**Background**

Inspection crews survey structures and land from the air with a radio receiver and its antenna. They drive to a site, assemble the aircraft by hand, fly several short sorties and pack up again. They need an industrial quadcopter drone that carries the instrument in a payload box under its body.

**Goals**

- Carry 1.5 kg of payload, counting the box and all that is in it.
- Hover for 21 minutes on one battery, drawing about 1.5 kW.
- Take off at 12 kg with the instrument fitted.
- Hold position and heading in a 10 m/s wind.
- Let one person change the battery, and replace a damaged arm or propeller, on site without tools.
- Make it impossible to reassemble the aircraft on site so that it flies wrongly.
- Keep rotor vibration away from the instrument.

**Constraints**

- Volume: 40 aircraft a year. This is a premium product: reliability and field service come before price.
- Span: within a 1.8 m square with the propellers turning.
- Transport: each packed item must fit in a 750 mm cube.
- Landing: touchdown at 1.5 m/s on firm ground, with at least 200 mm between the payload and flat ground.
- Environment: outdoors, in drizzle, 0 to 40 °C.
- Supply: 44.4 V nominal, to suit the crews' chargers.
- Payload interface: four M4 fixings on a 100 mm square, so that other boxes can be hung there.
- Instrument: 96 × 130 × 46 mm, 450 g, 12 V, 12 W, with M3 threads underneath on an 80 × 114 mm pattern.
- Instrument antenna: a flat strip, 228 × 16 × 1.6 mm, to be carried across the flight direction, ahead of the body.

---

## What 14 kg asks of four rotors

My weight estimate is 13.8 kg with a 1.2 kg box, so 14.1 kg with the full payload. That is over the 12 kg target. I size everything for the heavier figure.

- **Lift:** 14.1 × 9.81 = 138 N, or 34.6 N per rotor.
- **Power:** a 680 mm propeller sweeps 0.363 m². The ideal power is 34.6 N × 6.24 m/s = 216 W, or about 309 W at the shaft with a figure of merit of 0.7.
- **Torque:** 309 W at 2,700 rpm is 1.1 N·m. At 3,800 rpm it is just over 2.1 N·m. The chosen outrunner is rated at 1.7 N·m and peaks at 2.6, so full speed is for gusts only.
- **Voltage:** at 100 rpm per volt, 3,800 rpm needs 38 V before losses.
- **Battery:** four rotors at 82 % electrical efficiency draw 1.5 kW. The electronics add about 40 W. Twenty-one minutes takes 540 Wh of the 710 Wh in a 16 Ah pack, which leaves 24 %.
- **Landing:** I estimate 1,040 N per leg at 1.5 m/s. Parts fixed to the frame then feel 2,080 / 14.1 = 147 m/s², about 15 g.

## Choices that set the layout

| Question | Taken | Rejected | Why it loses |
|---|---|---|---|
| Packing | Plug-in arms | Folding arms | A damaged arm stays hinged and wired to the body, so changing it takes tools |
| Rotor axes | Rolled 10° about each arm | Vertical | Yaw would rest on 1.1 N·m of rotor torque alone |
| Battery | Drawer above the frame, behind a front hatch | Slung under the belly | A 70 mm pack would push the payload down to about 170 mm above ground |
| Payload | Hung on soft mounts | Bolted solid | Rotor vibration at 45 Hz would reach the instrument undiminished |
| Load path | Two metal plates with webs | Stressed shell | A leg's 1 kN acts about 140 mm outside its socket, too much for a 1.5 mm nylon wall |

The roll adds 34.6 N × sin 10° × 0.64 m = 3.8 N·m of yaw moment per rotor, in the same sense as its torque. It costs 1.5 % of the lift.

## Arms that stay off the hover frequency

Each arm is a 30 × 28 mm carbon tube. It overhangs 363 mm from the end of its ferrule to the motor. Full thrust of about 69 N bends it with 25 N·m, which is 39 MPa, so frequency decides the wall. With about 0.9 kg at the tip and a modulus of 70 GPa, the tip stiffness is 42 N/mm and the first mode is 34 Hz. Hover is 45 Hz. A 2 mm wall would raise the mode to 46 Hz, right on the hover speed. The price is that the rotors pass through 34 Hz as they spin up.

At the root, a hand collar with an M40 × 1.5 thread draws a conical ferrule into its socket. Power and signal join in a plug inside. Two keys stand 45° either side of the top on clockwise arms and 75° on the others, so an arm cannot enter a socket of the other hand.

## Propellers that fit only their own hub

A hand screw presses each propeller onto the rim of the hub cap through a disc spring, with 1,000 N. A sprung pawl stops the screw loosening, and a side button frees it. Two pins carry the torque: 17 mm apart on clockwise hubs, 22 mm on anticlockwise. On the wrong hub the pins stand on the cap's floor and hold the propeller 5.8 mm high. The screw has 4.5 mm of thread engagement, so it stops 5.8 − 4.5 = 1.3 mm short of its thread. With 5.5 mm engaged the gap would be 0.3 mm, a thin margin with a wooden hub, which may be cut thin or shrink.

The rotor runs on the motor's two 6902 bearings, 15 mm apart. Thrust of 69 N is small for them. Wind also tilts the hub, with an estimated 4.7 N·m, which puts 4,700 / 15 = 313 N across each bearing.

## Legs, frame and landing

Fixed skids stand 566 mm apart, clear of the box. The 25 × 23 mm struts splay 21°. At the socket mouth the lever is 142 mm: 1,040 N × 142 mm / 435 mm³ = 339 MPa. This is the most heavily loaded tube in the aircraft. The sockets pass the moment to two 2 mm plates, 42 mm apart, and two webs spread the vertical load to the battery and arms.

## A quiet box and a drawer for the battery

Four 1.6 N/mm mounts carry 1.5 kg at 10.4 Hz and settle 2.3 mm. At 45 Hz about 6 % of the motion gets through. The box has 10 mm of free travel up to the belly. A touchdown at 1.5 m/s can swing it by 1.5 / (2π × 10.4) = 0.023 m, so it may strike the belly as it springs back: soft stops or more room have to be worked out. A boom carries the antenna bar forward.

The pack is strapped to a tray that slides in two rails against rubber buffers. Two sprung plungers hold it. The hatch has two quarter-turn levers and rests open on the nose.

## Materials and processes for 40 aircraft

| Pieces | Material | Process | What it asks of the shape |
|---|---|---|---|
| Frame plates | 7075-T6, 2 mm | Laser cut, anodised | Flat, rounded windows |
| Webs, leg sockets, pods, boom bracket | 6061-T6 | Milled | Cutter radii in corners |
| Arm sockets, ferrules, collars, hubs | 6061-T6 | Turned; most then milled | Round forms first |
| Drive plates; spindles | 7075-T6; 420 stainless | Turned | Short threads, simple bores |
| Tray, box pan | 5052-H32, 1.5 mm | Laser cut, folded | 1.5 mm bend radius |
| Shells, roof, tail, hatch, box hood | PA12 | Sintered, painted | Thin walls, printed ribs and bosses |
| Propellers | Maple | Routed, varnished, balanced | Full hub, two blades |
| Gaskets; bar lid | Foam; acetal | Laser cut | Flat outlines |
| Skid caps | EPDM | Moulded | Open at one end |

Laid-up composite shells would be lighter, but they need moulds and hand work for 40 sets. Carbon frame plates would also save weight; I accept the mass of aluminium. These two choices account for part of the excess mass.

Motors, speed controllers, battery, avionics, carbon tubes, connectors and mounts are bought.

## Wiring

The pack feeds a power board between the plates through a 110 A anti-spark plug; the peak is 98 A. Each arm tube carries a power pair and a signal lead to a 60 A controller in the pod. The leads from the arms and the board to the flight controller, radio and receiver rise through a grommet in the top plate and another in the avionics deck. The payload leads hang in a bow to follow the mounts.

## Assembly and service

1. Bolt sockets, webs and standoffs to the bottom plate, then add the power board.
2. Lower the frame into the lower shell and close it with the top plate.
3. Fit the legs, battery rails, avionics deck and upper shell.
4. Slide in the battery, hang the hatch and fit the roof.
5. Plug in the arms, hang the box, and fit the propellers last, all with the battery unplugged.

The power board lifts out through a window in the top plate once the parts above it are off.

## Check against the brief

| Target | Verdict |
|---|---|
| 1.5 kg payload | To be tested; mounts and rotors are sized for it |
| 21 min, 1.5 kW | Power missed once the parachute is aboard, as the sum without it is already 1.55 kW: the buyer must accept this along with the weight, or the cuts in the next row must mend it. The 21 minutes are to be tested; without the parachute, 24 % of the energy is left |
| 12 kg take-off | Missed: about 13.8 kg without the parachute. Would the buyer accept this, or pay for carbon plates, composite shells and further cuts to save 1.8 kg and the parachute's weight? |
| 10 m/s wind | To be tested; top thrust is estimated at nearly twice the weight |
| Tool-free battery, arm and propeller change | Met for the battery and arms, with spare packs on their own trays and spare arms and propellers made up beforehand: hand collars, hand screws, levers and plungers. For propellers, whether fingers can tighten the 24 mm screw grips to 1,000 N is to be tested; if they can't, the grips must be larger |
| No wrong reassembly on site | Met for mix-ups of arms; to be tested for propellers, where the margin is 1.3 mm; missed for a collar, hand screw or plunger left undone, which nothing detects. Sensors must keep the motors from starting until all are home, but never stop them in flight; how to read a screw on a turning hub has to be worked out. With one screw circle for both hands, a drive plate could be screwed to the wrong propeller in the workshop. Clockwise ones therefore use 22 mm and anticlockwise ones 24 mm: the holes of a wrong pair miss by 1 mm, and the screws have 0.2 mm of play |
| Vibration | To be tested; 6 % calculated |
| 1.8 m square | Met: 1.59 × 1.58 m |
| 750 mm packed | Met without the parachute: body 605 × 655 × 670 mm, propeller 680 mm. To be checked again once the parachute has its place |
| 1.5 m/s touchdown | To be tested by drop; the struts are the weak spot, and the tube maker's bending strength must first be set against their 339 MPa. If it falls short, they need a thicker wall. The box may also strike the belly, so it needs the soft stops or extra room named above |
| 200 mm under payload | Met standing: about 238 mm; to be tested during a hard touchdown, when the mounts and legs give |
| Drizzle, 0 to 40 °C | To be tested; the belly is open, and the motor's specification names neither sealed bearings nor coated windings, which must be agreed with its maker |
| 44.4 V | Met: the pack is 12S, 44.4 V nominal |
| M4 on 100 mm square | Met: the four mounts have M4 threads and stand 100 mm apart each way |
| Instrument and antenna | Met: the pan is drilled 80 × 114 mm for the instrument, which fits under the hood, and the bar is 255 mm long inside for the 228 mm strip, with the antenna ahead of the nose |
| Premium cost | Not costed |

If a motor fails, the rotor opposite can do little without tipping the aircraft, and the other two lift at most 2 × 69 = 138 N, the bare weight. A motor failure therefore loses the aircraft. It must carry a parachute that opens by itself and stops the rotors. Its size and place have to be worked out, and its mass adds to the take-off weight and hover power.

The model that follows has neither the parachute nor the sensors yet. Both hold up its release, since each guards against a crash or a cut hand; so does the buyer's answer on weight and power.

design.py (build123d, millimetres) builds the pieces and their assembly, and ends with product, the parts list, where each made piece names the folder of its shop programs. Its other words: bodies: what moves as one, the first standing still; joins: how the copies of a body hold; joints: a tree, each at 0 in the pose drawn; stops: copies that meet at the end of a range; springs: their two ends; cables: drawn only; order: each copy with the way it comes from, and how far; show: about six seconds of the product at work; bends: pressed aside as the other moves; yearly: how many are made in a year; spec: the ratings, loads, sizes and flows of such a product; drives: what moves each axis; tools: tool points with their payload; balances: it walks, flies, swims or balances. Part 1 of 4:

FILE: design.py
"""Inspection quadcopter with four plug-in arms, a battery hatch and an underslung instrument box."""

import math
from functools import cache

from build123d import *


# Arms: s runs along an arm from where its line crosses the centre plane
ARM_Z = 461
ARM_Y = 60
ARM_ANGLE = 42
MOTOR_S = 600
CANT = 10  # each pod is rolled about its arm, for yaw authority
CORNERS = [(1, -1), (1, 1), (-1, 1), (-1, -1)]  # front right, rear right, rear left, front left
HANDS = ("Clockwise", "Anticlockwise")  # of the rotors, in turn round the corners
TUBE_D, TUBE_BORE, TUBE_S = 30, 28, 187  # this wall keeps the arm's first mode a quarter under the hover speed
INDEX_S, INDEX_X, INDEX_HOLE = 222, -60, 3.1  # a screw through the ferrule and one through the pod enter the tube, and set the cant
GLUE, CLAMP_PLAY = 0.2, 0.1  # on the diameter

# Arm root: socket, cone, key, seal and plug
BLOCK_S, BLOCK_END, BLOCK_W, BLOCK_H, BLOCK_CORNER, BLOCK_BORE = 111, 143, 40, 42, 3, 29
BLOCK_HOLES = [(s, y) for s in (117, 137) for y in (-14.5, 14.5)]
NECK_D, ROOT_THREAD, ROOT_PITCH, THREAD_S = 37.5, 40, 1.5, 168
PLUG_D, PLUG_S, PLUG_L, PLUG_GAP, PLUG_SHOULDER, RECEPTACLE_SEAT = 24, 141, 14, 0.2, 22, 24.2  # the receptacle floats in its seat
PLUG_POCKET, PLUG_POCKET_R = 9, 9.7  # a set screw in this pocket clocks each half and keeps it on its shoulder
PILOT_D, PILOT_S, CONE_S, MOUTH_S = 30, 155, 167, 180
PLUG_FACE, PLUG_BACK = PILOT_S + PLUG_GAP, PILOT_S + PLUG_GAP + PLUG_L
SEAL_S, SEAL_W, SEAL_ROOT = 159, 2.15, 27.6
KEY_S, KEY_D, KEY_HOLE, KEY_SLOT, KEY_SLOT_S = 172, 3, 2.98, 3.1, 170  # the keys enter their slots before the plug's pins meet
KEY_ANGLES = ((-45, 45), (-75, 75))  # from the top, for each hand: an arm fits no socket of the other
FERRULE_D, FERRULE_END, FLANGE_D, FLANGE_S, LIP_S = 34, 237, 38, 182, 186
COLLAR_D, COLLAR_S, COLLAR_END, COLLAR_END_D, COLLAR_BORE, COLLAR_LIP = 50, 149, 192, 42, 41, 34.3
COLLAR_THREAD, BRAKE_S, BRAKE_ROOT = (166, 178), 188.2, 36.4  # an O-ring in the lip keeps the collar from shaking loose
FLUTES, FLUTE_D, FLUTE_DEPTH, FLUTE_S = 16, 10, 1.1, 154
# Turned outlines, as (diameter, s), each from the end that it is cut from
SOCKET_OUTSIDE = [(ROOT_THREAD - 2.4, MOUTH_S), (ROOT_THREAD, MOUTH_S - 1.2), (ROOT_THREAD, THREAD_S), (NECK_D, THREAD_S - 3), (NECK_D, BLOCK_END)]
SOCKET_FRONT_BORE = [(FERRULE_D, MOUTH_S), (PILOT_D, CONE_S), (PILOT_D, PILOT_S - 2), (RECEPTACLE_SEAT + 1, PILOT_S - 2), (RECEPTACLE_SEAT, PILOT_S - 2.5),
                     (RECEPTACLE_SEAT, PLUG_S), (PLUG_SHOULDER, PLUG_S)]
SOCKET_BACK_BORE = [(BLOCK_BORE + 1, BLOCK_S), (BLOCK_BORE, BLOCK_S + 0.5), (BLOCK_BORE, PLUG_S - 2), (PLUG_SHOULDER, PLUG_S - 1.5)]
FERRULE_NOSE = [(PILOT_D - 1.2, PILOT_S), (PILOT_D - 0.06, PILOT_S + 1.5), (PILOT_D - 0.06, CONE_S - 0.2), (FERRULE_D, MOUTH_S), (FERRULE_D, FLANGE_S),
                (FLANGE_D, FLANGE_S)]
FERRULE_SLEEVE = [(FERRULE_D - 1, FERRULE_END), (FERRULE_D, FERRULE_END - 0.5), (FERRULE_D, LIP_S), (FLANGE_D, LIP_S)]
FERRULE_BORE = [(TUBE_D + 1, FERRULE_END), (TUBE_D + GLUE, FERRULE_END - 0.7), (TUBE_D + GLUE, TUBE_S), (PLUG_SHOULDER, TUBE_S)]
FERRULE_PLUG_SEAT = [(PLUG_D + 1, PILOT_S), (PLUG_D, PILOT_S + 0.5), (PLUG_D, PLUG_BACK), (PLUG_SHOULDER, PLUG_BACK)]
COLLAR_OUTSIDE = [(COLLAR_END_D, COLLAR_END), (COLLAR_END_D + 1, LIP_S + 2), (COLLAR_D, LIP_S - 1), (COLLAR_D, COLLAR_S + 2), (COLLAR_D - 3, COLLAR_S)]
COLLAR_INSIDE = [(COLLAR_BORE + 3, COLLAR_S), (COLLAR_BORE + 2, COLLAR_S + 0.5), (COLLAR_BORE + 2, COLLAR_THREAD[0] - 1.5), (ROOT_THREAD, COLLAR_THREAD[0]),
                 (ROOT_THREAD, COLLAR_THREAD[1]), (COLLAR_BORE, COLLAR_THREAD[1]), (COLLAR_BORE, LIP_S), (COLLAR_LIP, LIP_S), (COLLAR_LIP, COLLAR_END)]

# Motor pod: z runs up the rotor's axis from the arm's centre line
POD_H, POD_R, POD_CREASE, POD_TOP_R, POD_FOOT_R, POD_EDGE = 17.5, 45, 6, 41.5, 42.5, 2.5
POD_DECK, POD_BORE, POD_STEP, POD_UPPER_BORE, POD_EYE = 14.5, 81, 11.5, 78, 24
SLEEVE_D, SLEEVE_X, TUBE_STOP, WIRE_BORE = 34, -98, -47, 24
LUG_X, LUG_Y, LUG_D, LUG_H = (-92, -78), 19.5, 8, 14
SLIT, POD_SAW_D, POD_SAW_AT = 1.5, 50, (-79, 36)
COVER_T, COVER_D, COVER_PCD, COVER_BOSS = 2, 80.6, 73, 8
PHASE_X, PHASE_SLOT = -30, (22, 9)
ESC_SIZE, ESC_HOLE_X = (56, 34, 11), 24

# Outrunner motor
MOTOR_D, MOTOR_PCD, BASE_TOP, BAND_Z, BAND_TOP, BELL_RIM, BELL_TOP, DRAIN_ANGLE = 83, 40, 25, 25.5, 42, 49, 52, 84
STATOR_D, STATOR_BORE, STATOR_Z, STATOR_L, SLOTS, POLES, AIR_GAP, MAGNET_T = 72, 33, 27, 14, 36, 42, 0.4, 2.8
BEARING_BORE, BEARING_D, BEARING_W, BEARING_Z = 15, 28, 7, (21, 36)  # 6902

# Propeller hub: the spindle is a hand screw that clamps the propeller on the cap's rim, and the button frees its ratchet
HUB_D, HUB_SPLIT, HUB_TOP, HUB_PCD, HUB_HOLE, HUB_SEAT, HUB_PILOT, HUB_BORE = 36, 63, 75, 27, 3.2, 67, 2, 8
HUB_JOINT, HUB_SPIGOT, HUB_FIT = 64.5, 32, 0.04  # the base's spigot centres the cap
HUB_FLUTE_D, HUB_FLUTE_DEPTH, HUB_FLUTE_Z = 10, 1, 55.5
SLIDE_W, SLIDE_T, SLIDE_BACK, SLIDE_TRAVEL, SLIDE_PLAY, EAR_D, EAR_Y = 12, 5, -6.5, 3, 0.1, 4, 8.5
SLIDE_Z, CHANNEL_DEPTH = HUB_JOINT - SLIDE_PLAY - SLIDE_T / 2, SLIDE_T + 2 * SLIDE_PLAY
BUTTON_X, BUTTON_H, BUTTON_T, SLIDE_CORNER = 16.5, 10, 3, 1.5
BUTTON_ROOF = SLIDE_Z - SLIDE_T / 2 + BUTTON_H + 2 * SLIDE_PLAY
PAWL_X, PAWL_Y, PAWL_SLOPE, PAWL_WINDOW, PAWL_HALF, PAWL_ROOT = -2.55, (0.3, 0.7), 50, (-4.8, 6.8), 4, 1.3
BALANCE_X, BALANCE_D = 12.5, 6.5  # hole that offsets the slide's weight
SPRING_D, SPRING_WIRE, SPRING_X, SPRING_FREE = 4.5, 0.45, -14.8, 11.8
DRIVE_D, DRIVE_T, DRIVE_RECESS, DRIVE_SPIGOT, DRIVE_BORE, KEEPER_L = 29, 4, 4.2, 8, 8.5, 3  # a short thread in the spigot keeps the spindle captive
# Each hand has its own pin circle. A propeller that stands on its pins, wrong or turned, is too high for the spindle to reach its thread.
DRIVE_PIN_Y, DRIVE_PIN_D, DRIVE_PIN_L, DRIVE_PIN_SEAT, DRIVE_PIN_HOLE = (8.5, 11), 4, 10, 3.98, 4.2
PROP_HUB, PROP_BORE, PROP_PCD, PROP_SEAT = 16, 12, (22, 24), 42  # a screw circle for each hand: a drive plate fits no propeller of the other
PROP_UNBALANCE = 5  # g mm left after balancing
PLATE_D, PLATE_T, STEM_D, GRIP_D, GRIP_Z, GRIP_T = 34, 2.5, 10, 24, 115, 3
GRIP_NOTCHES, GRIP_NOTCH_D, GRIP_NOTCH_DEPTH = 8, 7, 0.8
PROP_TOP = HUB_TOP + PROP_HUB
PLATE_TOP = PROP_TOP + PLATE_T
DISC_D, DISC_BORE, DISC_T, DISC_CONE = 16, 8.2, 0.9, 0.1  # DIN 2093 A16, pressed from a cone of 0.35: 1000 N
SPINDLE_D, SPINDLE_PITCH, SPINDLE_THREAD, SPINDLE_WAIST, SPINDLE_TIP, SHANK_Z = 8, 1, (66.2, 72), 6.4, 57.5, 86  # M8 x 1
SHOULDER_Z = PLATE_TOP + DISC_T + DISC_CONE
RATCHET_D, RATCHET_SLOTS, RATCHET_SLOT, RATCHET_R = 6.7, 6, 1.6, 2.75
BUSH_D, BUSH_L, BUSH_Z = 10, 6, 64.7  # M10 x 1 outside, set with high-strength thread lock
SPINDLE_END = [(4, SPINDLE_TIP), (RATCHET_D, SPINDLE_TIP + 2), (RATCHET_D, SPINDLE_THREAD[0]), (SPINDLE_D, SPINDLE_THREAD[0] + 0.6), (SPINDLE_D, SPINDLE_THREAD[1])]
SPINDLE_NECK = [(SPINDLE_WAIST, SPINDLE_THREAD[1] + 1.5), (SPINDLE_WAIST, SHANK_Z - 2), (SPINDLE_D, SHANK_Z)]
SPINDLE_STEM = [(SPINDLE_D, SHOULDER_Z), (STEM_D, SHOULDER_Z), (STEM_D, GRIP_Z), (GRIP_D, GRIP_Z)]
SPINDLE_CROWN = [(GRIP_D - 2, GRIP_Z + GRIP_T), (GRIP_D, GRIP_Z + GRIP_T - 1)]
HUB_BASE_OUTSIDE = [(HUB_SPIGOT - HUB_FIT - 0.6, HUB_JOINT), (HUB_SPIGOT - HUB_FIT, HUB_JOINT - 0.3), (HUB_SPIGOT - HUB_FIT, HUB_SPLIT - 0.1), (HUB_D - 0.6, HUB_SPLIT - 0.1),
                    (HUB_D, HUB_SPLIT - 0.4), (HUB_D, BELL_TOP)]
HUB_BASE_PILOT = [(BEARING_BORE + 1, BELL_TOP), (BEARING_BORE, BELL_TOP + 0.5), (BEARING_BORE, BELL_TOP + HUB_PILOT + 0.5), (HUB_BORE, BELL_TOP + HUB_PILOT + 0.5)]
HUB_CAP_OUTSIDE = [(HUB_D - 0.6, HUB_SPLIT), (HUB_D, HUB_SPLIT + 0.3), (HUB_D, HUB_TOP)]
HUB_CAP_SKIRT = [(HUB_SPIGOT, HUB_SPLIT), (HUB_SPIGOT, HUB_JOINT)]
HUB_CAP_RECESS = [(DRIVE_D + 0.6, HUB_TOP), (DRIVE_D, HUB_TOP - 0.3), (DRIVE_D, HUB_TOP - DRIVE_RECESS)]
DRIVE_OUTSIDE = [(PROP_BORE - 1, DRIVE_SPIGOT), (PROP_BORE - HUB_FIT, DRIVE_SPIGOT - 0.5), (PROP_BORE - HUB_FIT, 0), (DRIVE_D - HUB_FIT, 0),
                 (DRIVE_D - HUB_FIT, 0.8 - DRIVE_T), (DRIVE_D - 1, -DRIVE_T)]
# radius, chord, thickness, blade angle, sweep, rise, and 1 at the boxy hub to 0 on the aerofoil
BLADE = [(0, 40, 19, 0, 0, 0, 1), (14, 37, 19, 0, 0, 0, 1), (30, 33, 15, 12, 0, 0, 0.5), (55, 44, 10, 22, -1, 0, 0),
         (90, 55, 8, 20, -1, 1, 0), (130, 57, 7, 16, 0, 2, 0), (190, 49, 5.5, 11, 0, 3, 0), (250, 37, 4.2, 8.5, 0, 3.5, 0),
         (310, 24, 3, 7, -1, 4, 0), (332, 17, 2.4, 6.5, -3, 4, 0), (340, 8, 1.8, 6, -6, 4, 0)]
BLADE_STATIONS = [0, 7, 14, 22, 30, 41, 55, 71, 90, 110, 135, 160, 190, 220, 250, 280, 302, 318, 329, 336, 340]
CAMBER = 0.03
HUB_TURN = [207, 157, 128, 64]  # where each rotor stands, from its arm
PROP_TURN = [45, -45, -45, 45]

# Antenna clamps
CLAMP_S, CLAMP_L, CLAMP_D, CLAMP_FOOT, CLAMP_SLIT_Y, CLAMP_SCREW = 458, 36, 36, -24, 7, (12, -19.5)
CLAMP_RIM, CLAMP_BUMP, CLAMP_BUMP_AT, CLAMP_NUT_Y, NUT_POCKET = (38, 4), 6, (8, 14.5, -3), -5.5, 5.8
SMA_D, SMA_PITCH, SMA_HEX, SMA_CLEAR, SMA_STEM = 6.35, 0.706, 8, 6.6, 8  # SMA, 1/4-36
CLAMP_Y, WHIP_BASE, WHIP_L, WHIP_LEAN = (-8, 13), 22, 80, 39

# Centre frame
FRAME_T, FRAME_X, FRAME_Y = 2, 122, 172
FRAME_LOW, FRAME_TOP = ARM_Z - BLOCK_H / 2 - FRAME_T, ARM_Z + BLOCK_H / 2 + FRAME_T
WEB_X, WEB_T, WEB_Y, WEB_POST, WEB_CHORD = 77, 6, (-80, -36, -12, 12, 36, 80), 7, 5  # two webs carry a landing from the legs to the battery and the arms
TRAY_POSTS = [(sx * WEB_X, sy * WEB_Y[-1]) for sx, sy in CORNERS]
WEB_SCREWS = [(sx * WEB_X, y) for sx in (1, -1) for y in WEB_Y[1:-1]]
DECK_POSTS = [(sx * 92, sy * 85) for sx, sy in CORNERS]
SHELL_SCREWS = [(sx * 46, sy * 150) for sx, sy in CORNERS] + [(sx * 104, -40) for sx in (1, -1)]  # under windows of the top plate
TRAY_POST, DECK_POST = 25, 110
BOARD_SIZE, BOARD_T, BOARD_CORNER, BOARD_POST = (110, 104), 1.6, 4, 10
BOARD_WAY = (57, 62)  # half the window that the board lifts out through
BOARD_HOLES = [(sx * 50, sy * 47) for sx, sy in CORNERS]
BOARD_INLET, BOARD_OUTLET, BOARD_PAYLOAD_Y = (9, -44), (32, 44), -12
TERMINAL_SIDE, TERMINAL_H, CABLE_LUG_T, CABLE_LUG_L = 10, 10, 1.2, 20
TERMINAL_PINS, TERMINAL_PITCH, TERMINAL_HOLE = 4, 2.54, 1.5  # each way
BOARD_LEADS = {"pilot": -11.5, "computer": 6, "radio": 17.5}  # sockets along the rear edge
BOARD_PIN_ROW, BOARD_PEG_ROW = 8.9, 4.58  # Micro-Fit 3.0 sockets, from the edge
RISER_Y, RISER_D, GROMMET_BORE, LEAD_HOLE = 126, 30, 24, 14
INLET_Y, INLET_SIZE, INLET_SCREW, INLET_POLE = -150, (26, 13), 19, 6.5  # QS8

# Battery and avionics
SHEET_T, BEND_R = 1.5, 1.5
RAIL_Z, RAIL_X, RAIL_Y, RAIL_FLOOR, RAIL_H, RAIL_PLAY, RAIL_FOOT_Y = FRAME_TOP + TRAY_POST, (77, 87.8), (-172, 109), 4.5, 10, 0.3, -134
TRAY_Z, MAT_T, TRAY_WALL, TRAY_WALL_W, TRAY_PLAY, TRAY_X, HORN_W = RAIL_Z + RAIL_FLOOR, 2, 14, 146, 0.5, 85.5, 10
PLUNGER_AT, PLUNGER_D, PLUNGER_PIN, PLUNGER_KNOB, PLUNGER_SEAT, PLUNGER_STROKE = (83.5, -152), 8, 4, 12, 16, 5
BUFFER_X, BUFFER_Z, BUFFER_D, BUFFER_H, BUFFER_SQUEEZE = 70, 13, 6, 3, 0.4
BATTERY, BATTERY_Y, STRAP_X, STRAP_W, STRAP_T = (152, 200, 70), 0, 55.5, 20, 1.2
PACK_HANDLE, PACK_HANDLE_Z, PACK_HANDLE_BAR = (88, 34, 12), 20, 6
DECK_Z, DECK_X, DECK_Y = FRAME_TOP + DECK_POST, 100, (-95, 150)
DAMPERS, DAMPER_D, DAMPER_H = [(sx * 36, sy * 42) for sx, sy in CORNERS], 10, 12
PILOT_SIZE, PILOT_HOLES = (46, 86, 18), [(sx * 17, sy * 37) for sx, sy in CORNERS]
RADIO_SIZE, RADIO_AT, RECEIVER_SIZE, RECEIVER_AT, UNIT_HOLE_Y = (40, 64, 16), (-72, 20), (28, 52, 13), (72, 20), 21
UNIT_HOLES = [(x, y + s * UNIT_HOLE_Y) for x, y in (RADIO_AT, RECEIVER_AT) for s in (1, -1)]
COMPUTER_SIZE, COMPUTER_AT, COMPUTER_HOLES = (90, 66, 30), (0, 78, -15), [(sx * 38, sy * 26) for sx, sy in CORNERS]

# Each row: height, then the four corners (x, y) of the right half from nose to tail
WALL, SHELL_CORNER, SEAM_Z, SEAM_GAP, BELLY_Z, RIM_Z = 1.5, 24, 494.5, 0.6, 423, 639
SEAM = (81.5, -189, 129, -136.5, 129, 136.5, 81.5, 189)
LOWER_ROWS = [(BELLY_Z, 91, -178, 116, -150, 116, 150, 91, 178), (439, *SEAM), (SEAM_Z, *SEAM)]
JOWL = [(64, -188.5, 439), (74, -188.5, 452), (93, -175, 439), (97, -170, BELLY_Z), (86, -184, BELLY_Z), (80, -177, BELLY_Z)]  # a facet at each end of the chin
UPPER_ROWS = [(SEAM_Z + SEAM_GAP, *SEAM), (565, 88, -189, 131, -141, 131, 138, 84, 189), (600, 95, -186, 126, -152, 131, 128, 88, 189),
              (624, 100, -179, 121, -155, 130, 112, 88, 187), (RIM_Z, 101, -163, 117, -146, 128, 92, 84, 172)]
RIM_T, RIM_W, GASKET_IN, GASKET_W, GASKET_T, GASKET_DEPTH = 4, 17, 12, 4, 2, 1.4
UPSTAND, UPSTAND_H, UPSTAND_ROOT, SEAM_SEAL, SEAM_SEAL_ROOM = (2, 3.6), 4, 2.5, (1.8, 5.8), 2  # a lip behind the seam presses into foam tape
ROOM_WALLS = [*[(z, WALL + 0.1) for z in (SEAM_Z, 518, 542, 565, 583, 600, 610)], (618, 2), (626, 2.8), (RIM_Z - RIM_T, 4.5)]  # height and inset
FILLER_SPAN, FILLER_CORNER, PRINT_PLAY, TONGUE = (-38, 24), 7, 0.2, 5
COWL_Y, COWL_Z, COWL_X = (-75, 5), (522, 586), 138
ROOF_TOP, ROOF_CROWN, ROOF_SEAT, ROOF_HOLE = 648, 3500, 642, 4
ROOF_SCREWS = [(sx * x, y) for x, y in ((46, -155), (106, -146), (114, -35), (119, 80), (60, 164)) for sx in (1, -1)]
PLINTH_Y, PLINTH_FOOT, PLINTH_TOP, PLINTH_Z = -92, (82, 86), (56, 58), 657
PUCK_Y, PUCK_D, PUCK_H, PUCK_HOLE_X = -85, 35, 12, 10
POST_AT, POST_D, POST_H, POST_HOLE_X = (-48, 138), 23, 17, 6
PUCK_RING, POST_RING, RING_CORD, RING_GROOVE, POST_BOSS = 27, 18, 1.5, (2, 1.15), 4  # O-rings under the antennas
HANDLE_Y, HANDLE_X, HANDLE_W, HANDLE_T, HANDLE_RISE = 95, (-54, 46), 40, 2, 3
HANDLE_SCREWS = [(HANDLE_X[0] + 8, HANDLE_Y), (HANDLE_X[1] - 8, HANDLE_Y)]
DOME_AT, DOME_Z, DOME_R, DOME_FOOT = (32, 134), 656, 22, 28
TAIL_AT = (0, 190, 575)  # tail over the computer
TAIL_ROWS = [(0, 78, -48, 48), (40, 74, -26, 48), (112, 66, -22, 42), (135, 56, -14, 32)]  # y, half width, bottom, top
TAIL_CORNER, TAIL_FLANGE, TAIL_PAD, TAIL_SCREWS = 14, 14, 6, [(sx * 68, sz * 36) for sx, sz in CORNERS]
TAIL_GASKET = (2.5, 6)  # between two distances from the tail's edge
FAN_SIDE, FAN_T, FAN_Z, FAN_HOLES = 40, 10, 9, [(sx * 16, sy * 16) for sx, sy in CORNERS]
NOSE_AT, NOSE_SCREWS = (0, SEAM[1], ARM_Z), [(-19, 8), (19, 8)]
NOSE_L, BARREL_D, BARREL_L, LENS_D, CAMERA_SIDE, CAMERA_L = 20, 27, 36, 21, 22, 14
NOSE_RIB_X, NOSE_RIB_T = 12, 3
CONE_Y, CONE_Z, RANGER_D, RANGER_L, RANGER_LEAD, RANGER_LEAD_BORE = -18, -32, 18, 12, -15, 5.5
RANGER_TILT, RANGER_AT = 8, (-1.5, CONE_Y, CONE_Z + 1.3)  # it looks past the left of the antenna boom

# Battery hatch: rows of height, front corner and side corner
HATCH_ROWS = [(500, 81, -193, 133, -139), (545, 72, -212, 133, -146), (590, 84, -204, 131, -158), (612, 92, -196, 128, -164),
              (622, 97, -190, 126, -165), (632, 100, -178, 124, -158)]
HATCH_X, HATCH_Z, HATCH_CORNER, HATCH_GAP, HATCH_OPEN = 99, (503.5, 628), 13, 0.8, 105
DOORWAY_X, DOORWAY_Z, SILL_W = 90, (511, 622), 9
HATCH_SEAL, HATCH_SEAL_T, HATCH_REBATE = (1.7, 5.7), 3, 2  # foam tape, between two distances from the hatch's edge
HINGE_X, HINGE_Y, HINGE_Z, HINGE_W, KNUCKLE_D, KNUCKLE_W, PIN_D = 50, -196, 499, 24, 8, 11, 3
HINGE_SCREW, HINGE_FOOT = (7, -9.5), -12.5
LATCH_X, LATCH_Y, LATCH_Z, LATCH_BOSS, LATCH_L, LATCH_LUG, LUG_TALL = 78, -199, 611, 14, 30, 40, 4
LEVER_D, LEVER_L, LEVER_LEAN = 9.5, 41, 64
SHAFT_D, SHAFT_FLATS, RING_GAP, CAM_T, CAM_REACH, CAM_W = 8, 6, 1.5, 2, 15.5, 12
CAM_WASHER, KEEPER_RAMP, KEEPER_RISE = (11, 3.7, 0.8), (-20, 2), 4.5

# Legs
SKID_X, SKID_Z, LEG_Y, SPLAY, LEG_D, LEG_BORE = 283, 26, 25, 21, 25, 23
SKID_L, CAP_L, CAP_W, CAP_SOLE, CAP_END, CAP_GRIP = 482, 45, 30, 23, 4, 1.2
TEE_D, TEE_L, TEE_H, TEE_STOP, TEE_GAP, TEE_BOSS, TEE_FLANGE = 31, 56, 47, 14, 1.5, 11.5, 4.5
TEE_SCREWS = [(y, z) for y in (-17.5, 17.5) for z in (19, 41)]
SKID_BOLTS = (-20, 20)  # through tee and skid
FOOT_Z = FRAME_LOW + FRAME_T  # leg socket
FOOT_RUN = (FOOT_Z - SKID_Z) / math.cos(math.radians(SPLAY))
FOOT_X = SKID_X - FOOT_RUN * math.sin(math.radians(SPLAY))
FOOT_W, FOOT_BACK, FOOT_END, FOOT_SHOULDER, FOOT_STOP, FOOT_BARREL, FOOT_LUG, FOOT_LUG_W = 32, -44, -48, -20, -2, 31, -25, 16
FOOT_FLANGE, FOOT_CORNER, FOOT_TOP_X, FOOT_LOW_X, FOOT_HOLE_Y = 6, 5.5, (-12, -34), (-34,), 9
FOOT_UPRIGHT = 10  # the window's outer wall takes the strut's moment up to the top plate
FOOT_PINCH, FOOT_SAW_D, FOOT_SAW_AT = [(-20, -42), (-20, -29)], 40, (-31, -30)

# Instrument box
BOX_Y, BOX_Z, BOX_SEAM, ISOLATOR_D, ISOLATOR_H = -20, 277, 299, 20, 25
ISOLATOR_WALL, ISOLATOR_NECK, ISOLATOR_PLATE, ISOLATOR_BOSS, ISOLATOR_THREAD, ISOLATOR_VENT = 1.6, 10, 2, 7, 6, 1.5
BOX_TOP = FRAME_LOW - ISOLATOR_H
ISOLATORS = [(sx * 50, sy * 50) for sx, sy in CORNERS]  # four M4 on a 100 mm square
HOOD_POINTS = [(72, 136, BOX_SEAM), (86, 50, 312), (51, 110, 360), (62, 38, 373)]
HOOD_ROOF, PAN_FLAT, PAN_ANGLE, PAN_WALL = 3, (63.5, 127.5), 76, 19.5
BOX_RIM, BOX_GASKET, BOX_REBATE = (6.5, 3), (1.4, 5.4), 0.7
PAN_LEADS = [(2.4, 1), (-2.4, 1), (0, -1.8)]  # each has its own hole in the grommet
PAN_SCREWS = [(sx * 52, sy * 116) for sx, sy in CORNERS]
PAN_SMA_Y, PAN_SMA_UP, PAN_WIRE_HOLE = (-100, -52), 9, (0, -62)
INSTRUMENT, INSTRUMENT_Y, INSTRUMENT_HOLES = (96, 130, 46), 34, [(sx * 40, sy * 57) for sx, sy in CORNERS]
PORTS = [(-85, -75, 312), (-87, -25, 317), (-64, -30, 380)]  # spare socket, vent, payload lead
ELBOW_REACH, ELBOW_H = 10, 24
ELBOW_AT = (PORTS[2][0] - ELBOW_REACH, PORTS[2][1] + BOX_Y)
PAYLOAD_LEAD = (ELBOW_AT[0] + 6, ELBOW_AT[1])
PORT_D, PORT_PAD, PORT_T, HOOD_SMA = 12, 20, 11, (84, -68, 312)  # M12 circular sockets
HOOD_STUD, HOOD_STUD_D = (85, -25, 322), 5
BRACKET_Y, BRACKET_T, BRACKET_X, BRACKET_EAR, BRACKET_TIP, BRACKET_SCREW_X = -118, 10, 55, 19, (21, 33), 46
BRACKET_SCREWS = [(s * BRACKET_SCREW_X, BRACKET_Y + BRACKET_T / 2 - BOX_Y) for s in (1, -1)]
BOOM_Z, BOOM_D, BOOM_BORE, BOOM_HUB, BOOM_SEAT, BRACKET_SMA = 253, 12, 10, 17, 24, (15.5, -26)
BAR_Y, BAR_L, BAR_SIDE, BAR_BOSS, BAR_SEAT = -308, 258, 25, 8, 18
BAR_SCREWS = [(x, 0) for x in (-120, -30, 30, 120)]
ELEMENT_L, TAPE_W, TAPE_T = BAR_L - 30, 12, 1.1  # foam tape lets the nylon bar grow with heat along the antenna element

# Fasteners
PITCH = {3: 0.5, 4: 0.7}
CLEAR = {3: 3.4, 4: 4.5}
INSERT_D, INSERT_L, TAPPING_PILOT, TAPPING_CLEAR = 4, 4, 2.3, 3.2

LOW = (Align.CENTER, Align.CENTER, Align.MIN)
UP, DOWN, RIGHT, LEFT, BACK, FRONT = (0, 0, 1), (0, 0, -1), (1, 0, 0), (-1, 0, 0), (0, 1, 0), (0, -1, 0)


def polar(r, angle):
    return r * math.cos(math.radians(angle)), r * math.sin(math.radians(angle))


def bolt_circle(pcd, first=45):
    return [polar(pcd / 2, first + 90 * k) for k in range(4)]


def level(points, z):
    return [(x, y, z) for x, y in points]


def rods(starts, way, d, length, mode=Mode.ADD):
    with Locations(*[Plane(origin=start, z_dir=way) for start in starts]):
        Cylinder(d / 2, length, align=LOW, mode=mode)


def bores(starts, way, d, depth):
    rods(starts, way, d, depth, Mode.SUBTRACT)


def blind_threads(starts, way, d, depth):
    bores(starts, way, d, depth)
    bores(starts, way, d - PITCH[d], depth + 3 * PITCH[d])


def block(xs, ys, zs, mode=Mode.ADD):
    with Locations((sum(xs) / 2, sum(ys) / 2, sum(zs) / 2)):
        Box(abs(xs[1] - xs[0]), abs(ys[1] - ys[0]), abs(zs[1] - zs[0]), mode=mode)


def turned(profile, axis=Axis.Z, mode=Mode.ADD):
    """Revolves a closed profile of (diameter, place along the axis)."""
    with BuildSketch(Plane.XZ) as section:
        Polygon(*[(d / 2, t) if axis == Axis.Z else (t, d / 2) for d, t in profile], align=None)
    revolve(section.sketch, axis, mode=mode)


def window(xs, ys, corner, plane=Plane.XY):
    """A rounded rectangle between two x and two y of a plane."""
    with BuildSketch(plane) as sketch:
        with Locations((sum(xs) / 2, sum(ys) / 2)):
            RectangleRounded(abs(xs[1] - xs[0]), abs(ys[1] - ys[0]), corner)
    return sketch.sketch


def faired(rows, stations):
    """Rows at the given stations, on curves that pass through the given rows and never overshoot them."""
    rates = [[(v - u) / (b[0] - a[0]) for u, v in zip(a, b)] for a, b in zip(rows, rows[1:])]
    slopes = [rates[0], *([2 * p * q / (p + q) if p * q > 0 else 0 for p, q in zip(a, b)] for a, b in zip(rates, rates[1:])), rates[-1]]
    out = []
    for station in stations:
        k = max([0] + [i for i in range(len(rows) - 1) if rows[i][0] <= station])
        h = rows[k + 1][0] - rows[k][0]
        t = (station - rows[k][0]) / h
        out.append([(1 + 2 * t) * (1 - t) ** 2 * a + t * (1 - t) ** 2 * h * p + t * t * (3 - 2 * t) * b + t * t * (t - 1) * h * q
                    for a, b, p, q in zip(rows[k], rows[k + 1], slopes[k], slopes[k + 1])])
    return out


def steps(first, last, count):
    return [first + (last - first) * k / (count - 1) for k in range(count)]


# Frames, in the order of CORNERS
ARMS = [Pos(0, sy * ARM_Y, ARM_Z) * Rot(0, 0, 90 * sy - sx * sy * (90 - ARM_ANGLE)) for sx, sy in CORNERS]
PODS = [arm * Pos(MOTOR_S, 0, 0) * Rot(CANT * sx * sy, 0, 0) for arm, (sx, sy) in zip(ARMS, CORNERS)]
HUBS = [pod * Rot(0, 0, turn) for pod, turn in zip(PODS, HUB_TURN)]
PROPS = [hub * Pos(0, 0, HUB_TOP + PROP_HUB / 2) * Rot(0, 0, turn) for hub, turn in zip(HUBS, PROP_TURN)]
SIDES = [Pos(0, LEG_Y, 0) * Rot(0, 0, turn) for turn in (0, 180)]
FEET = [side * Pos(FOOT_X, 0, FOOT_Z) for side in SIDES]
LEGS = [side * Pos(SKID_X, 0, SKID_Z) * Rot(0, -SPLAY, 0) for side in SIDES]
LATCHES = [Pos(sx * LATCH_X, LATCH_Y, LATCH_Z) * Rot(90, 0, 0) for sx in (1, -1)]
HINGES = [Pos(sx * HINGE_X, HINGE_Y, HINGE_Z) for sx in (1, -1)]
BOX = Pos(0, BOX_Y, 0)
RANGER = Pos(RANGER_AT) * Rot(0, RANGER_TILT, 0)


def point(frame, x=0, y=0, z=0):
    return tuple(round(v, 4) for v in (frame * Pos(x, y, z)).position)


def way(frame, direction):
    return tuple(round(v, 6) for v in (frame * Pos(*direction)).position - frame.position)


def facing(at, direction):
    return Plane(origin=at, z_dir=direction).location


# ---------------------------------------------------------------- shell


def plan(row, inset=0.0):
    """The shell's eight-sided outline at a row's height, moved in by inset."""
    right = [Vector(x, y) for x, y in zip(row[1::2], row[2::2])]
    corners = right + [Vector(-p.X, p.Y) for p in reversed(right)]
    moved = []
    for k, corner in enumerate(corners):
        a, b = [Vector(-d.Y, d.X).normalized() for d in (corner - corners[k - 1], corners[(k + 1) % 8] - corner)]
        moved.append(corner + (a + b) * (inset / (1 + a.dot(b))))
    with BuildSketch(Plane.XY.offset(row[0])) as outline:
        Polygon(*moved, align=None)
        fillet(outline.vertices(), SHELL_CORNER - inset)
    return outline.sketch.face()


def ring(row, outer, inner, height):
    with BuildPart() as band:
        extrude(plan(row, outer), height, dir=UP)
        extrude(plan(row, inner), height, dir=UP, mode=Mode.SUBTRACT)
    return band.part


@cache
def upper_body(inset=0.0):
    return Solid.make_loft([plan(row, inset).outer_wire() for row in faired(UPPER_ROWS, steps(UPPER_ROWS[0][0], RIM_Z, 15))])


def upper_room():
    """Set further in toward the rim, where the walls lean."""
    rows = faired(UPPER_ROWS, [z for z, _ in ROOM_WALLS])
    return Solid.make_loft([plan(row, inset).outer_wire() for row, (_, inset) in zip(rows, ROOM_WALLS)], ruled=True)


@cache
def hatch_body(inset=0.0):
    rows = [(*row, row[3], 60, 70, 120) for row in faired(HATCH_ROWS, steps(HATCH_ROWS[0][0], HATCH_ROWS[-1][0], 17))]
    return Solid.make_loft([plan(row, inset).outer_wire() for row in rows])


def hatch_frame(outer, inner=None):
    """The hatch's outline, drawn in and run through the shell's front; with inner, only the band between the two."""
    outline = window((outer - HATCH_X, HATCH_X - outer), (HATCH_Z[0] + outer, HATCH_Z[1] - outer), HATCH_CORNER - outer, Plane.XZ.offset(150))
    prism = extrude(outline, 80, mode=Mode.PRIVATE)
    return prism - hatch_frame(inner) if inner else prism


def tail_section(row, inset=0.0):
    y, half, low, top = row
    return window((inset - half, half - inset), (low + inset, top - inset), max(TAIL_CORNER - inset, 4), Plane.XZ.offset(-y))


def tail_band(grow=0.0):
    """The outline of the tail's gasket."""
    _, half, low, top = TAIL_ROWS[0]
    with BuildSketch() as band:
        for inset, mode in ((TAIL_GASKET[0] - grow, Mode.ADD), (TAIL_GASKET[1] + grow, Mode.SUBTRACT)):
            RectangleRounded(2 * (half - inset), top - low - 2 * inset, TAIL_CORNER - inset, mode=mode)
    return band.sketch


def filler_prism(arm, hand, grow=0.0, low=0.0):
    """The notch over an arm socket, open toward the seam."""
    span = sorted((hand * (FILLER_SPAN[0] - grow), hand * (FILLER_SPAN[1] + grow)))
    return arm * extrude(window(span, (low, 60), FILLER_CORNER, Plane.YZ.offset(BLOCK_END - 14)), 30, mode=Mode.PRIVATE)


def make_lower_shell():
    with BuildPart() as lip:  # it locates the upper shell and sheds rain; fillers and fairings continue it
        add(ring((SEAM_Z - UPSTAND_ROOT, *SEAM), 1, UPSTAND[1], UPSTAND_ROOT))
        add(ring((SEAM_Z, *SEAM), *UPSTAND, UPSTAND_H))
        add([filler_prism(arm, -sx * sy, TONGUE + PRINT_PLAY) for arm, (sx, sy) in zip(ARMS, CORNERS)], mode=Mode.SUBTRACT)
        gap = FOOT_W / 2 + 1 + TONGUE + PRINT_PLAY
        block((-140, 140), (LEG_Y - gap, LEG_Y + gap), (FRAME_TOP, SEAM_Z + UPSTAND_H), Mode.SUBTRACT)
    room = [(BELLY_Z + WALL, *LOWER_ROWS[0][1:]), (LOWER_ROWS[1][0] + 1, *SEAM), (SEAM_Z + 1, *SEAM)]
    with BuildPart() as shell:
        loft([plan(row) for row in LOWER_ROWS], ruled=True)
        for sign in (1, -1):
            ConvexPolyhedron([(sign * x, y, z) for x, y, z in JOWL], align=None)
        loft([plan(row, inset) for row, inset in zip(room, (WALL / 2, WALL, WALL))], ruled=True, mode=Mode.SUBTRACT)
        add(lip.part)
        # ribs that carry the nose, and the open hatch that rests on it, to the bottom plate
        for sign in (1, -1):
            with BuildSketch(Plane.YZ.offset(sign * NOSE_RIB_X)):
                Polygon((-130, BELLY_Z + 1), (-130, FRAME_LOW), (-FRAME_Y - 2, FRAME_LOW), (-FRAME_Y - 2, ARM_Z + 4), (SEAM[1] + 4, SEAM_Z - 8), (SEAM[1] + 1, SEAM_Z - 8),
                        (SEAM[1] + 1, LOWER_ROWS[1][0] + 0.5), (LOWER_ROWS[0][2] + 0.5, BELLY_Z + 1), align=None)
            extrude(amount=NOSE_RIB_T / 2, both=True)
        # bosses under the bottom plate
        rods(level(SHELL_SCREWS, BELLY_Z + 1), UP, 10, FRAME_LOW - BELLY_Z - 1)
        bores(level(SHELL_SCREWS, FRAME_LOW), DOWN, INSERT_D, INSERT_L + 4)
        for arm, (sx, sy) in zip(ARMS, CORNERS):
            add(filler_prism(arm, -sx * sy), mode=Mode.SUBTRACT)
            bores([point(arm, BLOCK_END - 3)], way(arm, RIGHT), NECK_D + 1.5, 12)
        for sign in (1, -1):
            extrude(window((sign * 102, sign * 140), (LEG_Y - FOOT_W / 2 - 1, LEG_Y + FOOT_W / 2 + 1), 5, Plane.XY.offset(SEAM_Z)), BELLY_Z - SEAM_Z, mode=Mode.SUBTRACT)
            block((sign * 120, sign * 140), (LEG_Y - FOOT_W / 2 - 3, LEG_Y + FOOT_W / 2 + 3), (FRAME_TOP, SEAM_Z), Mode.SUBTRACT)
        # isolators, payload lead and drains
        bores([(x, y + BOX_Y, BELLY_Z) for x, y in ISOLATORS], UP, ISOLATOR_D + 6, WALL)
        bores([(*PAYLOAD_LEAD, BELLY_Z)], UP, LEAD_HOLE, WALL)
        bores([(0, y, BELLY_Z) for y in (-165, 165)], UP, 5, WALL)
        bores([(x, SEAM[1], ARM_Z + z) for x, z in NOSE_SCREWS], BACK, TAPPING_CLEAR, WALL)
        bores([(0, SEAM[1], ARM_Z + z) for z in (0, RANGER_LEAD)], BACK, 7, WALL)
        bores([point(hinge, sx * HINGE_SCREW[0], SEAM[1] - HINGE_Y, HINGE_SCREW[1]) for hinge in HINGES for sx in (1, -1)], BACK, 2.5, WALL)
    return shell.part


def arm_filler(hand):
    """Closes the notch over an arm; its tongue lies between the shell's wall and the socket."""
    arm, row, height = ARMS[0 if hand > 0 else 1], (ARM_Z + PRINT_PLAY, *SEAM), SEAM_Z - ARM_Z - PRINT_PLAY
    face = ring(row, 0, WALL + 1, height) & filler_prism(arm, hand, -0.4, 0.4)
    tongue = ring(row, WALL + PRINT_PLAY, 3.8, height) & filler_prism(arm, hand, TONGUE)
    lip = ring((SEAM_Z, *SEAM), *UPSTAND, UPSTAND_H) & filler_prism(arm, hand, TONGUE)
    with BuildPart() as filler:
        add([solid.moved(arm.inverse()) for solid in (*face.solids(), *tongue.solids(), *lip.solids())])
        bores([(BLOCK_END - 3, 0, 0)], RIGHT, NECK_D + 0.5, 12)
    return filler.part


def make_right_arm_filler():
    return arm_filler(1)


def make_left_arm_filler():
    return arm_filler(-1)


def make_leg_fairing():
    """Built about the leg socket's origin."""
    wall_x, top, knee, low = SEAM[2] - FOOT_X, SEAM_Z - FOOT_Z, 37, BELLY_Z - FOOT_Z
    half, flare = FOOT_W / 2 + 1, (knee - low) * math.tan(math.radians(SPLAY))
    skin = wall_x + PRINT_PLAY
    with BuildPart() as fairing:
        with BuildSketch(Plane.XZ):
            Polygon((skin, top), (skin + WALL, top), (skin + WALL, knee), (skin + WALL + flare, low), (skin, low), align=None)
        extrude(amount=half + TONGUE, both=True)
        chamfer([e for e in fairing.edges() if abs(e.center().Y) > half and e.center().X > skin + WALL + 5 and e.center().Z > low + 1], 3)
        with BuildSketch(Plane.XZ):
            Polygon((skin, knee), (skin + flare, low), (skin, low), align=None)
        extrude(amount=half, both=True, mode=Mode.SUBTRACT)
        # neck and tongue that grip the shell's wall
        tongue_x = (wall_x - WALL - PRINT_PLAY - 1.4, wall_x - WALL - PRINT_PLAY)
        block((tongue_x[0], skin), (-half - 1.8, half + 1.8), (FRAME_TOP - FOOT_Z, top))
        for sign in (1, -1):
            block(tongue_x, (sign * half, sign * (half + TONGUE)), (6, top))
        block((wall_x - UPSTAND[1], wall_x - UPSTAND[0]), (-half - TONGUE, half + TONGUE), (top - UPSTAND_ROOT, top + UPSTAND_H))
    return fairing.part


def make_upper_shell():
    deck_top, keeper_y = DECK_Z + SHEET_T, LATCH_Y + LATCH_L + RING_GAP
    with BuildPart() as inside:  # lugs on the deck, keepers for the latch cams, a rib under the doorway, a ledge for the seam's seal and blind bosses
        for x, y in DECK_POSTS:
            sign = math.copysign(1, x)
            block((x - sign * 7, sign * 140), (y - 9, y + 9), (deck_top, deck_top + 3))
            for rib_y in (y - 9, y + 7):
                with BuildSketch(Plane.XZ.offset(-rib_y)):
                    Polygon((x, deck_top + 3), (sign * 140, deck_top + 3), (sign * 140, deck_top + 24), align=None)
                extrude(amount=2, dir=BACK)
        for sign in (1, -1):
            with BuildSketch(Plane.YZ.offset(sign * DOORWAY_X)):  # the cam rides up the ramp and squeezes the seal
                low, high = (LATCH_Z + z for z in KEEPER_RAMP)
                Polygon((-195, low), (keeper_y - KEEPER_RISE, low), (keeper_y, high), (keeper_y, LATCH_Z + 8), (-195, LATCH_Z + 8), align=None)
            extrude(amount=14, dir=(sign, 0, 0))
        block((-DOORWAY_X - 8, DOORWAY_X + 8), (-195, SEAM[1] + SILL_W), (DOORWAY_Z[0] - 3, DOORWAY_Z[0] - 0.5))
        add(ring((SEAM_Z + UPSTAND_H + SEAM_SEAL_ROOM, *SEAM), -3, SEAM_SEAL[1] + 0.2, WALL))
        rods(level(ROOF_SCREWS, RIM_Z - 2), DOWN, 2 * INSERT_D, INSERT_L + 2)
        add(upper_body(1), mode=Mode.INTERSECT)
    with BuildPart() as shell:
        add(upper_body())
        for sign in (1, -1):  # air cowls
            loft([window((sign * 120, sign * x), (COWL_Y[0] + draw, COWL_Y[1] - draw), 4, Plane.XY.offset(z))
                  for z, x, draw in ((COWL_Z[0], COWL_X, 0), (COWL_Z[1] - 16, COWL_X, 0), (COWL_Z[1], 128.5, 8))], ruled=True)
        add(upper_room(), mode=Mode.SUBTRACT)
        add(inside.part)
        extrude(plan(UPPER_ROWS[-1], RIM_W), RIM_T + 1, dir=DOWN, mode=Mode.SUBTRACT)
        add(ring((RIM_Z - GASKET_DEPTH, *UPPER_ROWS[-1][1:]), GASKET_IN - 0.5, RIM_W + 1, GASKET_DEPTH), mode=Mode.SUBTRACT)
        bores(level(ROOF_SCREWS, RIM_Z), DOWN, INSERT_D, INSERT_L + 2.5)
        bores(level(DECK_POSTS, deck_top), UP, CLEAR[3], 3)
        extrude(window((-DOORWAY_X, DOORWAY_X), DOORWAY_Z, 7, Plane.XZ.offset(165)), 40, mode=Mode.SUBTRACT)
        for sign in (1, -1):
            cowl = (COWL_Y[0] + 6, COWL_Y[1] - 6)
            block((sign * 132, sign * (COWL_X - WALL)), cowl, (COWL_Z[0], COWL_Z[1] - 20), Mode.SUBTRACT)
            block((sign * 120, sign * 133), cowl, (COWL_Z[1] - 34, COWL_Z[1] - 20), Mode.SUBTRACT)
        # seat for the tail
        extrude(Pos(TAIL_AT) * tail_section(TAIL_ROWS[0]), TAIL_PAD, dir=FRONT)
        extrude(Pos(TAIL_AT) * tail_section(TAIL_ROWS[0], TAIL_FLANGE), TAIL_PAD + 3, dir=FRONT, mode=Mode.SUBTRACT)
        bores([point(Pos(TAIL_AT), x, 0, z) for x, z in TAIL_SCREWS], FRONT, TAPPING_CLEAR, TAIL_PAD + 3)
        extrude(Plane.XZ.offset(-TAIL_AT[1]) * Pos(0, TAIL_AT[2]) * tail_band(0.5), GASKET_DEPTH, dir=FRONT, mode=Mode.SUBTRACT)
    return shell.part


def make_seam_seal():
    with BuildPart() as seal:
        add(ring((0, *SEAM), *SEAM_SEAL, HATCH_SEAL_T))
    return seal.part


def crown(drop=0.0):
    with BuildPart() as dome:
        with BuildSketch(Plane.XZ):
            with BuildLine():
                top = ROOF_TOP - drop
                edge = (220, top - ROOF_CROWN + math.sqrt(ROOF_CROWN**2 - 220**2))
                TangentArc((0, top), edge, tangent=(1, 0))
                Polyline(edge, (edge[0], RIM_Z - 20), (0, RIM_Z - 20), (0, top))
            make_face()
        revolve()
    return dome.part


def plinth(inset=0.0):
    return [window((inset - w / 2, w / 2 - inset), (PLINTH_Y - l / 2 + inset, PLINTH_Y + l / 2 - inset), 5, Plane.XY.offset(z))
            for (w, l), z in ((PLINTH_FOOT, RIM_Z + 3), (PLINTH_TOP, PLINTH_Z - inset))]


def make_roof():
    rim = UPPER_ROWS[-1][1:]
    with BuildPart() as roof:
        loft([plan((z, *rim), inset) for z, inset in ((RIM_Z, 1), (RIM_Z + 2.5, 1.5), (ROOF_TOP + 1, 7))], ruled=True)
        add(crown(), mode=Mode.INTERSECT)
        loft(plinth())
        add(extrude(plan((RIM_Z, *rim), RIM_W), 20, dir=UP, mode=Mode.PRIVATE) & crown(WALL), mode=Mode.SUBTRACT)
        loft(plinth(WALL + 1), mode=Mode.SUBTRACT)
        rods([(*POST_AT, ROOF_TOP - 1)], DOWN, POST_D + 3, POST_BOSS)
        rods(level(HANDLE_SCREWS, ROOF_TOP + 1), DOWN, 10, 10)
        with Locations((*DOME_AT, DOME_Z)):  # low dome behind the strap
            Sphere(DOME_R, arc_size1=DOME_FOOT, align=(Align.CENTER, Align.CENTER, Align.MAX))
        bores(level(ROOF_SCREWS, ROOF_SEAT), UP, ROOF_HOLE + 2.8, 6)
        bores(level(ROOF_SCREWS, RIM_Z), UP, ROOF_HOLE, 6)
        bores([(x, PUCK_Y, PLINTH_Z) for x in (-PUCK_HOLE_X, PUCK_HOLE_X)], DOWN, CLEAR[3], 5)
        bores([(POST_AT[0] + x, POST_AT[1], ROOF_TOP) for x in (-POST_HOLE_X, POST_HOLE_X)], DOWN, CLEAR[3], 7)
        bores([(0, PUCK_Y, PLINTH_Z), (*POST_AT, ROOF_TOP)], DOWN, 6, 7)
        bores(level(HANDLE_SCREWS, ROOF_TOP + 1), DOWN, TAPPING_PILOT, 8.5)
        for seat, bore in (((0, PUCK_Y, PLINTH_Z), PUCK_RING), ((*POST_AT, ROOF_TOP - 1), POST_RING)):  # grooves for the O-rings
            with BuildSketch(Plane(seat)):
                Circle(bore / 2 + RING_GROOVE[0])
                Circle(bore / 2, mode=Mode.SUBTRACT)
            extrude(amount=-RING_GROOVE[1], mode=Mode.SUBTRACT)
    return roof.part


def make_roof_gasket():
    with BuildPart() as gasket:
        add(ring((0, *UPPER_ROWS[-1][1:]), GASKET_IN, GASKET_IN + GASKET_W, GASKET_T))
    return gasket.part

def make_roof_strap():
    (left, right), tab = HANDLE_X, 15
    line = [(left, 0), (left + tab, 0), (left + tab + 6, HANDLE_RISE), (right - tab - 25, HANDLE_RISE), (right - tab, 0), (right, 0)]
    with BuildPart() as strap:
        with BuildSketch(Plane.XZ):
            Polygon(*line, *[(x, z + HANDLE_T) for x, z in reversed(line)], align=None)
        extrude(amount=HANDLE_W / 2, both=True)
        fillet(strap.edges().filter_by(Axis.Z), 9)
        bores([(x, 0, 0) for x, _ in HANDLE_SCREWS], UP, TAPPING_CLEAR, HANDLE_T)
    return strap.part


def make_tail():
    x, y, z = COMPUTER_AT
    feet = [(x + dx, y + dy) for dx, dy in COMPUTER_HOLES]
    room = [(3, *TAIL_ROWS[0][1:2], TAIL_ROWS[0][2] + 2, TAIL_ROWS[0][3]), *TAIL_ROWS[1:-1], (TAIL_ROWS[-1][0] - WALL, *TAIL_ROWS[-1][1:])]
    with BuildPart() as tail:
        loft([tail_section(row) for row in TAIL_ROWS], ruled=True)
        loft([tail_section(row, WALL + 0.2) for row in room], ruled=True, mode=Mode.SUBTRACT)
        extrude(tail_section(TAIL_ROWS[0], TAIL_FLANGE), 4, dir=BACK, mode=Mode.SUBTRACT)
        rods([(x, 1, z) for x, z in TAIL_SCREWS], BACK, 8, 8)
        bores([(x, 0, z) for x, z in TAIL_SCREWS], BACK, TAPPING_PILOT, 9)
        rods(level(feet, z), DOWN, 11, 11)
        bores(level(feet, z), DOWN, CLEAR[3], 4)
        bores(level(feet, z - 4), DOWN, 7, 12)
        with BuildSketch(Plane.XY.offset(z)):  # air inlets, ahead of the computer's fins
            with Locations((0, 22)), GridLocations(8, 1, 13, 1):
                SlotOverall(26, 4, rotation=90)
        extrude(amount=TAIL_ROWS[0][2], mode=Mode.SUBTRACT)
        end = TAIL_ROWS[-1][0]
        with BuildSketch(Plane.XZ.offset(-end)):  # the fan's grille, under an eave
            for rise in steps(-15, 15, 6):
                with Locations((0, FAN_Z + rise)):
                    SlotOverall(2 * math.sqrt((FAN_SIDE / 2 - 1) ** 2 - rise**2), 4.2)
        extrude(amount=WALL, mode=Mode.SUBTRACT)
        block((-FAN_SIDE / 2 - 4, FAN_SIDE / 2 + 4), (end, end + 7), (TAIL_ROWS[-1][3] - 2, TAIL_ROWS[-1][3] - 0.5))
        bores([(x, end, FAN_Z + z) for x, z in FAN_HOLES], FRONT, CLEAR[3], WALL)
    return tail.part


def make_tail_gasket():
    with BuildPart() as gasket:
        extrude(tail_band(), GASKET_T)
    return gasket.part


def make_nose():
    with BuildPart() as nose:
        loft([window((-27, 27), (-21, 26), 6, Plane.XZ), window((-21, 21), (-15, 20), 6, Plane.XZ.offset(NOSE_L))], ruled=True)
        fillet(nose.faces().sort_by(Axis.Y)[0].edges(), 3.5)
        with Locations(Plane.XZ.offset(NOSE_L - 2)):
            Cone(BARREL_D / 2 + 1, BARREL_D / 2 - 1, BARREL_L - NOSE_L + 2, align=LOW)
        block((-1, 1), (1 - BARREL_L, 2 - NOSE_L), (10, 17))
        with Locations((0, CONE_Y, CONE_Z)):
            Cone(BARREL_D / 2, 9, 24, align=LOW)
        bores([(0, 0, 0)], FRONT, LENS_D + 0.4, BARREL_L)
        # pockets for the camera and the range finder
        half = CAMERA_SIDE / 2 + PRINT_PLAY
        block((-half, half), (-CAMERA_L, 0), (-half, half), Mode.SUBTRACT)
        bores([point(RANGER, 0, 0, RANGER_L)], way(RANGER, DOWN), RANGER_D + 0.3, RANGER_L + 4)
        bores([(0, CONE_Y, CONE_Z)], UP, 9, RANGER_LEAD - CONE_Z + 2)
        bores([(0, 0, RANGER_LEAD)], FRONT, RANGER_LEAD_BORE, -CONE_Y)
        bores([(x, 0, z) for x, z in NOSE_SCREWS], FRONT, TAPPING_PILOT, 10)
    return nose.part


def make_hatch():
    front = Plane.XZ.offset(150)
    # rebate for the seal, open at the foot so that the edge drains and lifts clear of the foam
    foot = extrude(window((-HATCH_X - 2, HATCH_X + 2), (HATCH_Z[0] - 2, HATCH_Z[0] + HATCH_CORNER), 1, front), 80)
    rebate = upper_body(-HATCH_REBATE) & (hatch_frame(HATCH_SEAL[0] - 0.5) + foot)
    hollow = extrude(window((6 - HATCH_X, HATCH_X - 6), (HATCH_Z[0] + 5, HATCH_Z[1] - 6), HATCH_CORNER - 5, front), 80)
    plates = [extrude(window((s * (LATCH_X + 5), s * (HATCH_X - 3)), (LATCH_Z - 22, LATCH_Z + 9), 6, front), 80) for s in (1, -1)]
    with BuildPart() as inside:  # a rib behind the spot that rests on the nose, and collars behind the levers' gates
        block((-2, 2), (-215, SEAM[1] - 4), (HATCH_Z[0] + 2, LATCH_Z - 14))
        rods([point(latch) for latch in LATCHES], BACK, LATCH_BOSS + 5, LUG_TALL + 6)
    backing = (inside.part & hatch_body(1)).solids()
    with BuildPart() as hatch:
        add(hatch_body() & hatch_frame(0))
        add([solid for plate in plates for solid in (hatch_body(-1.8) & plate).solids()])  # raised plates beside the levers
        add(upper_body(-HATCH_GAP), mode=Mode.SUBTRACT)
        add(rebate, mode=Mode.SUBTRACT)
        add(hatch_body(WALL) & hollow, mode=Mode.SUBTRACT)
        add(backing)
        for s in (1, -1):
            rods([(s * (HATCH_X - 8), -195, LATCH_Z + 2)], FRONT, 5, 4)
            rods([(s * (HATCH_X - 8), -198, LATCH_Z - 14)], FRONT, 3, 4)
        seats = [point(latch) for latch in LATCHES]
        rods(seats, BACK, LATCH_BOSS, LATCH_L)
        bores(seats, FRONT, LATCH_BOSS + 1, 6)
        bores(seats, BACK, SHAFT_D + 0.4, LATCH_L)
        for latch, first in zip(LATCHES, (0, 90)):  # quarter-turn gates for the levers' lugs
            edge = [polar(LATCH_BOSS / 2 + 2, a) for a in steps(first - LATCH_LUG / 2, first + 90 + LATCH_LUG / 2, 5)]
            with BuildSketch(Plane(latch)):
                Polygon((0, 0), *edge, align=None)
                Circle(LATCH_BOSS / 2 + 0.3, mode=Mode.INTERSECT)
            extrude(amount=-LUG_TALL - 0.3, mode=Mode.SUBTRACT)
        for hinge in HINGES:
            x = hinge.position.X
            rods([(x - KNUCKLE_W / 2, HINGE_Y, HINGE_Z)], RIGHT, KNUCKLE_D, KNUCKLE_W)
            for rib_x in (x - KNUCKLE_W / 2, x + KNUCKLE_W / 2 - 3):
                with BuildSketch(Plane.YZ.offset(rib_x)):
                    Polygon((HINGE_Y + 3, HINGE_Z), (HINGE_Y + 3, HINGE_Z + 6), (-200, 524), (-207, 523), (HINGE_Y - 3.5, HINGE_Z), align=None)
                extrude(amount=3, dir=RIGHT)
            bores([(x - KNUCKLE_W / 2, HINGE_Y, HINGE_Z)], RIGHT, PIN_D + 0.3, KNUCKLE_W)
    return hatch.part


def make_hatch_seal():
    with BuildPart() as seal:
        add(upper_body(-HATCH_SEAL_T) & hatch_frame(*HATCH_SEAL))
        add(upper_body(), mode=Mode.SUBTRACT)
    return seal.part


def make_hinge_block():
    back, gap = SEAM[1] - HINGE_Y, KNUCKLE_W / 2 + 0.3
    with BuildPart() as hinge:
        with BuildSketch(Plane.YZ):
            Circle(KNUCKLE_D / 2)
            Polygon((-3.9, 0), (0, HINGE_FOOT), (back, HINGE_FOOT), (back, -5), (3.9, 0), align=None)
        extrude(amount=HINGE_W / 2, both=True)
        block((-gap, gap), (-6, 8), (-6.5, 6), Mode.SUBTRACT)
        bores([(-HINGE_W / 2, 0, 0)], RIGHT, PIN_D + 0.1, HINGE_W)
        bores([(s * HINGE_SCREW[0], back, HINGE_SCREW[1]) for s in (1, -1)], FRONT, 1.7, 5.5)
    return hinge.part


def make_latch_lever():
    """Built with its shaft along -z and its grip toward -y."""
    cam_seat = LATCH_L + RING_GAP
    with BuildPart() as grip:
        Cylinder(LEVER_D / 2, LEVER_L, align=LOW)
        fillet(grip.edges().filter_by(GeomType.CIRCLE), 2.5)
    with BuildPart() as lever:
        turned([(0, 0), (LATCH_BOSS - 1, 0), (LATCH_BOSS - 1, 2), (LEVER_D - 0.5, 4), (LEVER_D - 0.5, 14), (0, 14)])
        add(grip.part.moved(Pos(0, 9, 12) * Rot(LEVER_LEAN, 0, 0)))
        rods([(0, 0, 0)], DOWN, SHAFT_D, cam_seat + CAM_T)
        with BuildSketch():  # stop lug
            Polygon((0, 0), polar(9, 90 - LATCH_LUG / 2), polar(9, 90 + LATCH_LUG / 2), align=None)
            Circle(LATCH_BOSS / 2 - 0.5, mode=Mode.INTERSECT)
        extrude(amount=-LUG_TALL)
        for s in (1, -1):
            block((-5, 5), (s * SHAFT_FLATS / 2, s * 5), (-cam_seat, -cam_seat - CAM_T), Mode.SUBTRACT)
        bores([(0, 0, -cam_seat - CAM_T)], UP, TAPPING_PILOT, 11)
    return lever.part


def make_latch_cam():
    with BuildPart() as cam:
        with BuildSketch():
            with Locations((CAM_REACH / 2, 0)):
                SlotCenterToCenter(CAM_REACH, CAM_W)
        extrude(amount=CAM_T)
        with BuildSketch():
            Circle(SHAFT_D / 2 + 0.1)
            Rectangle(SHAFT_D + 1, SHAFT_FLATS + 0.2, mode=Mode.INTERSECT)
        extrude(amount=CAM_T, mode=Mode.SUBTRACT)
    return cam.part
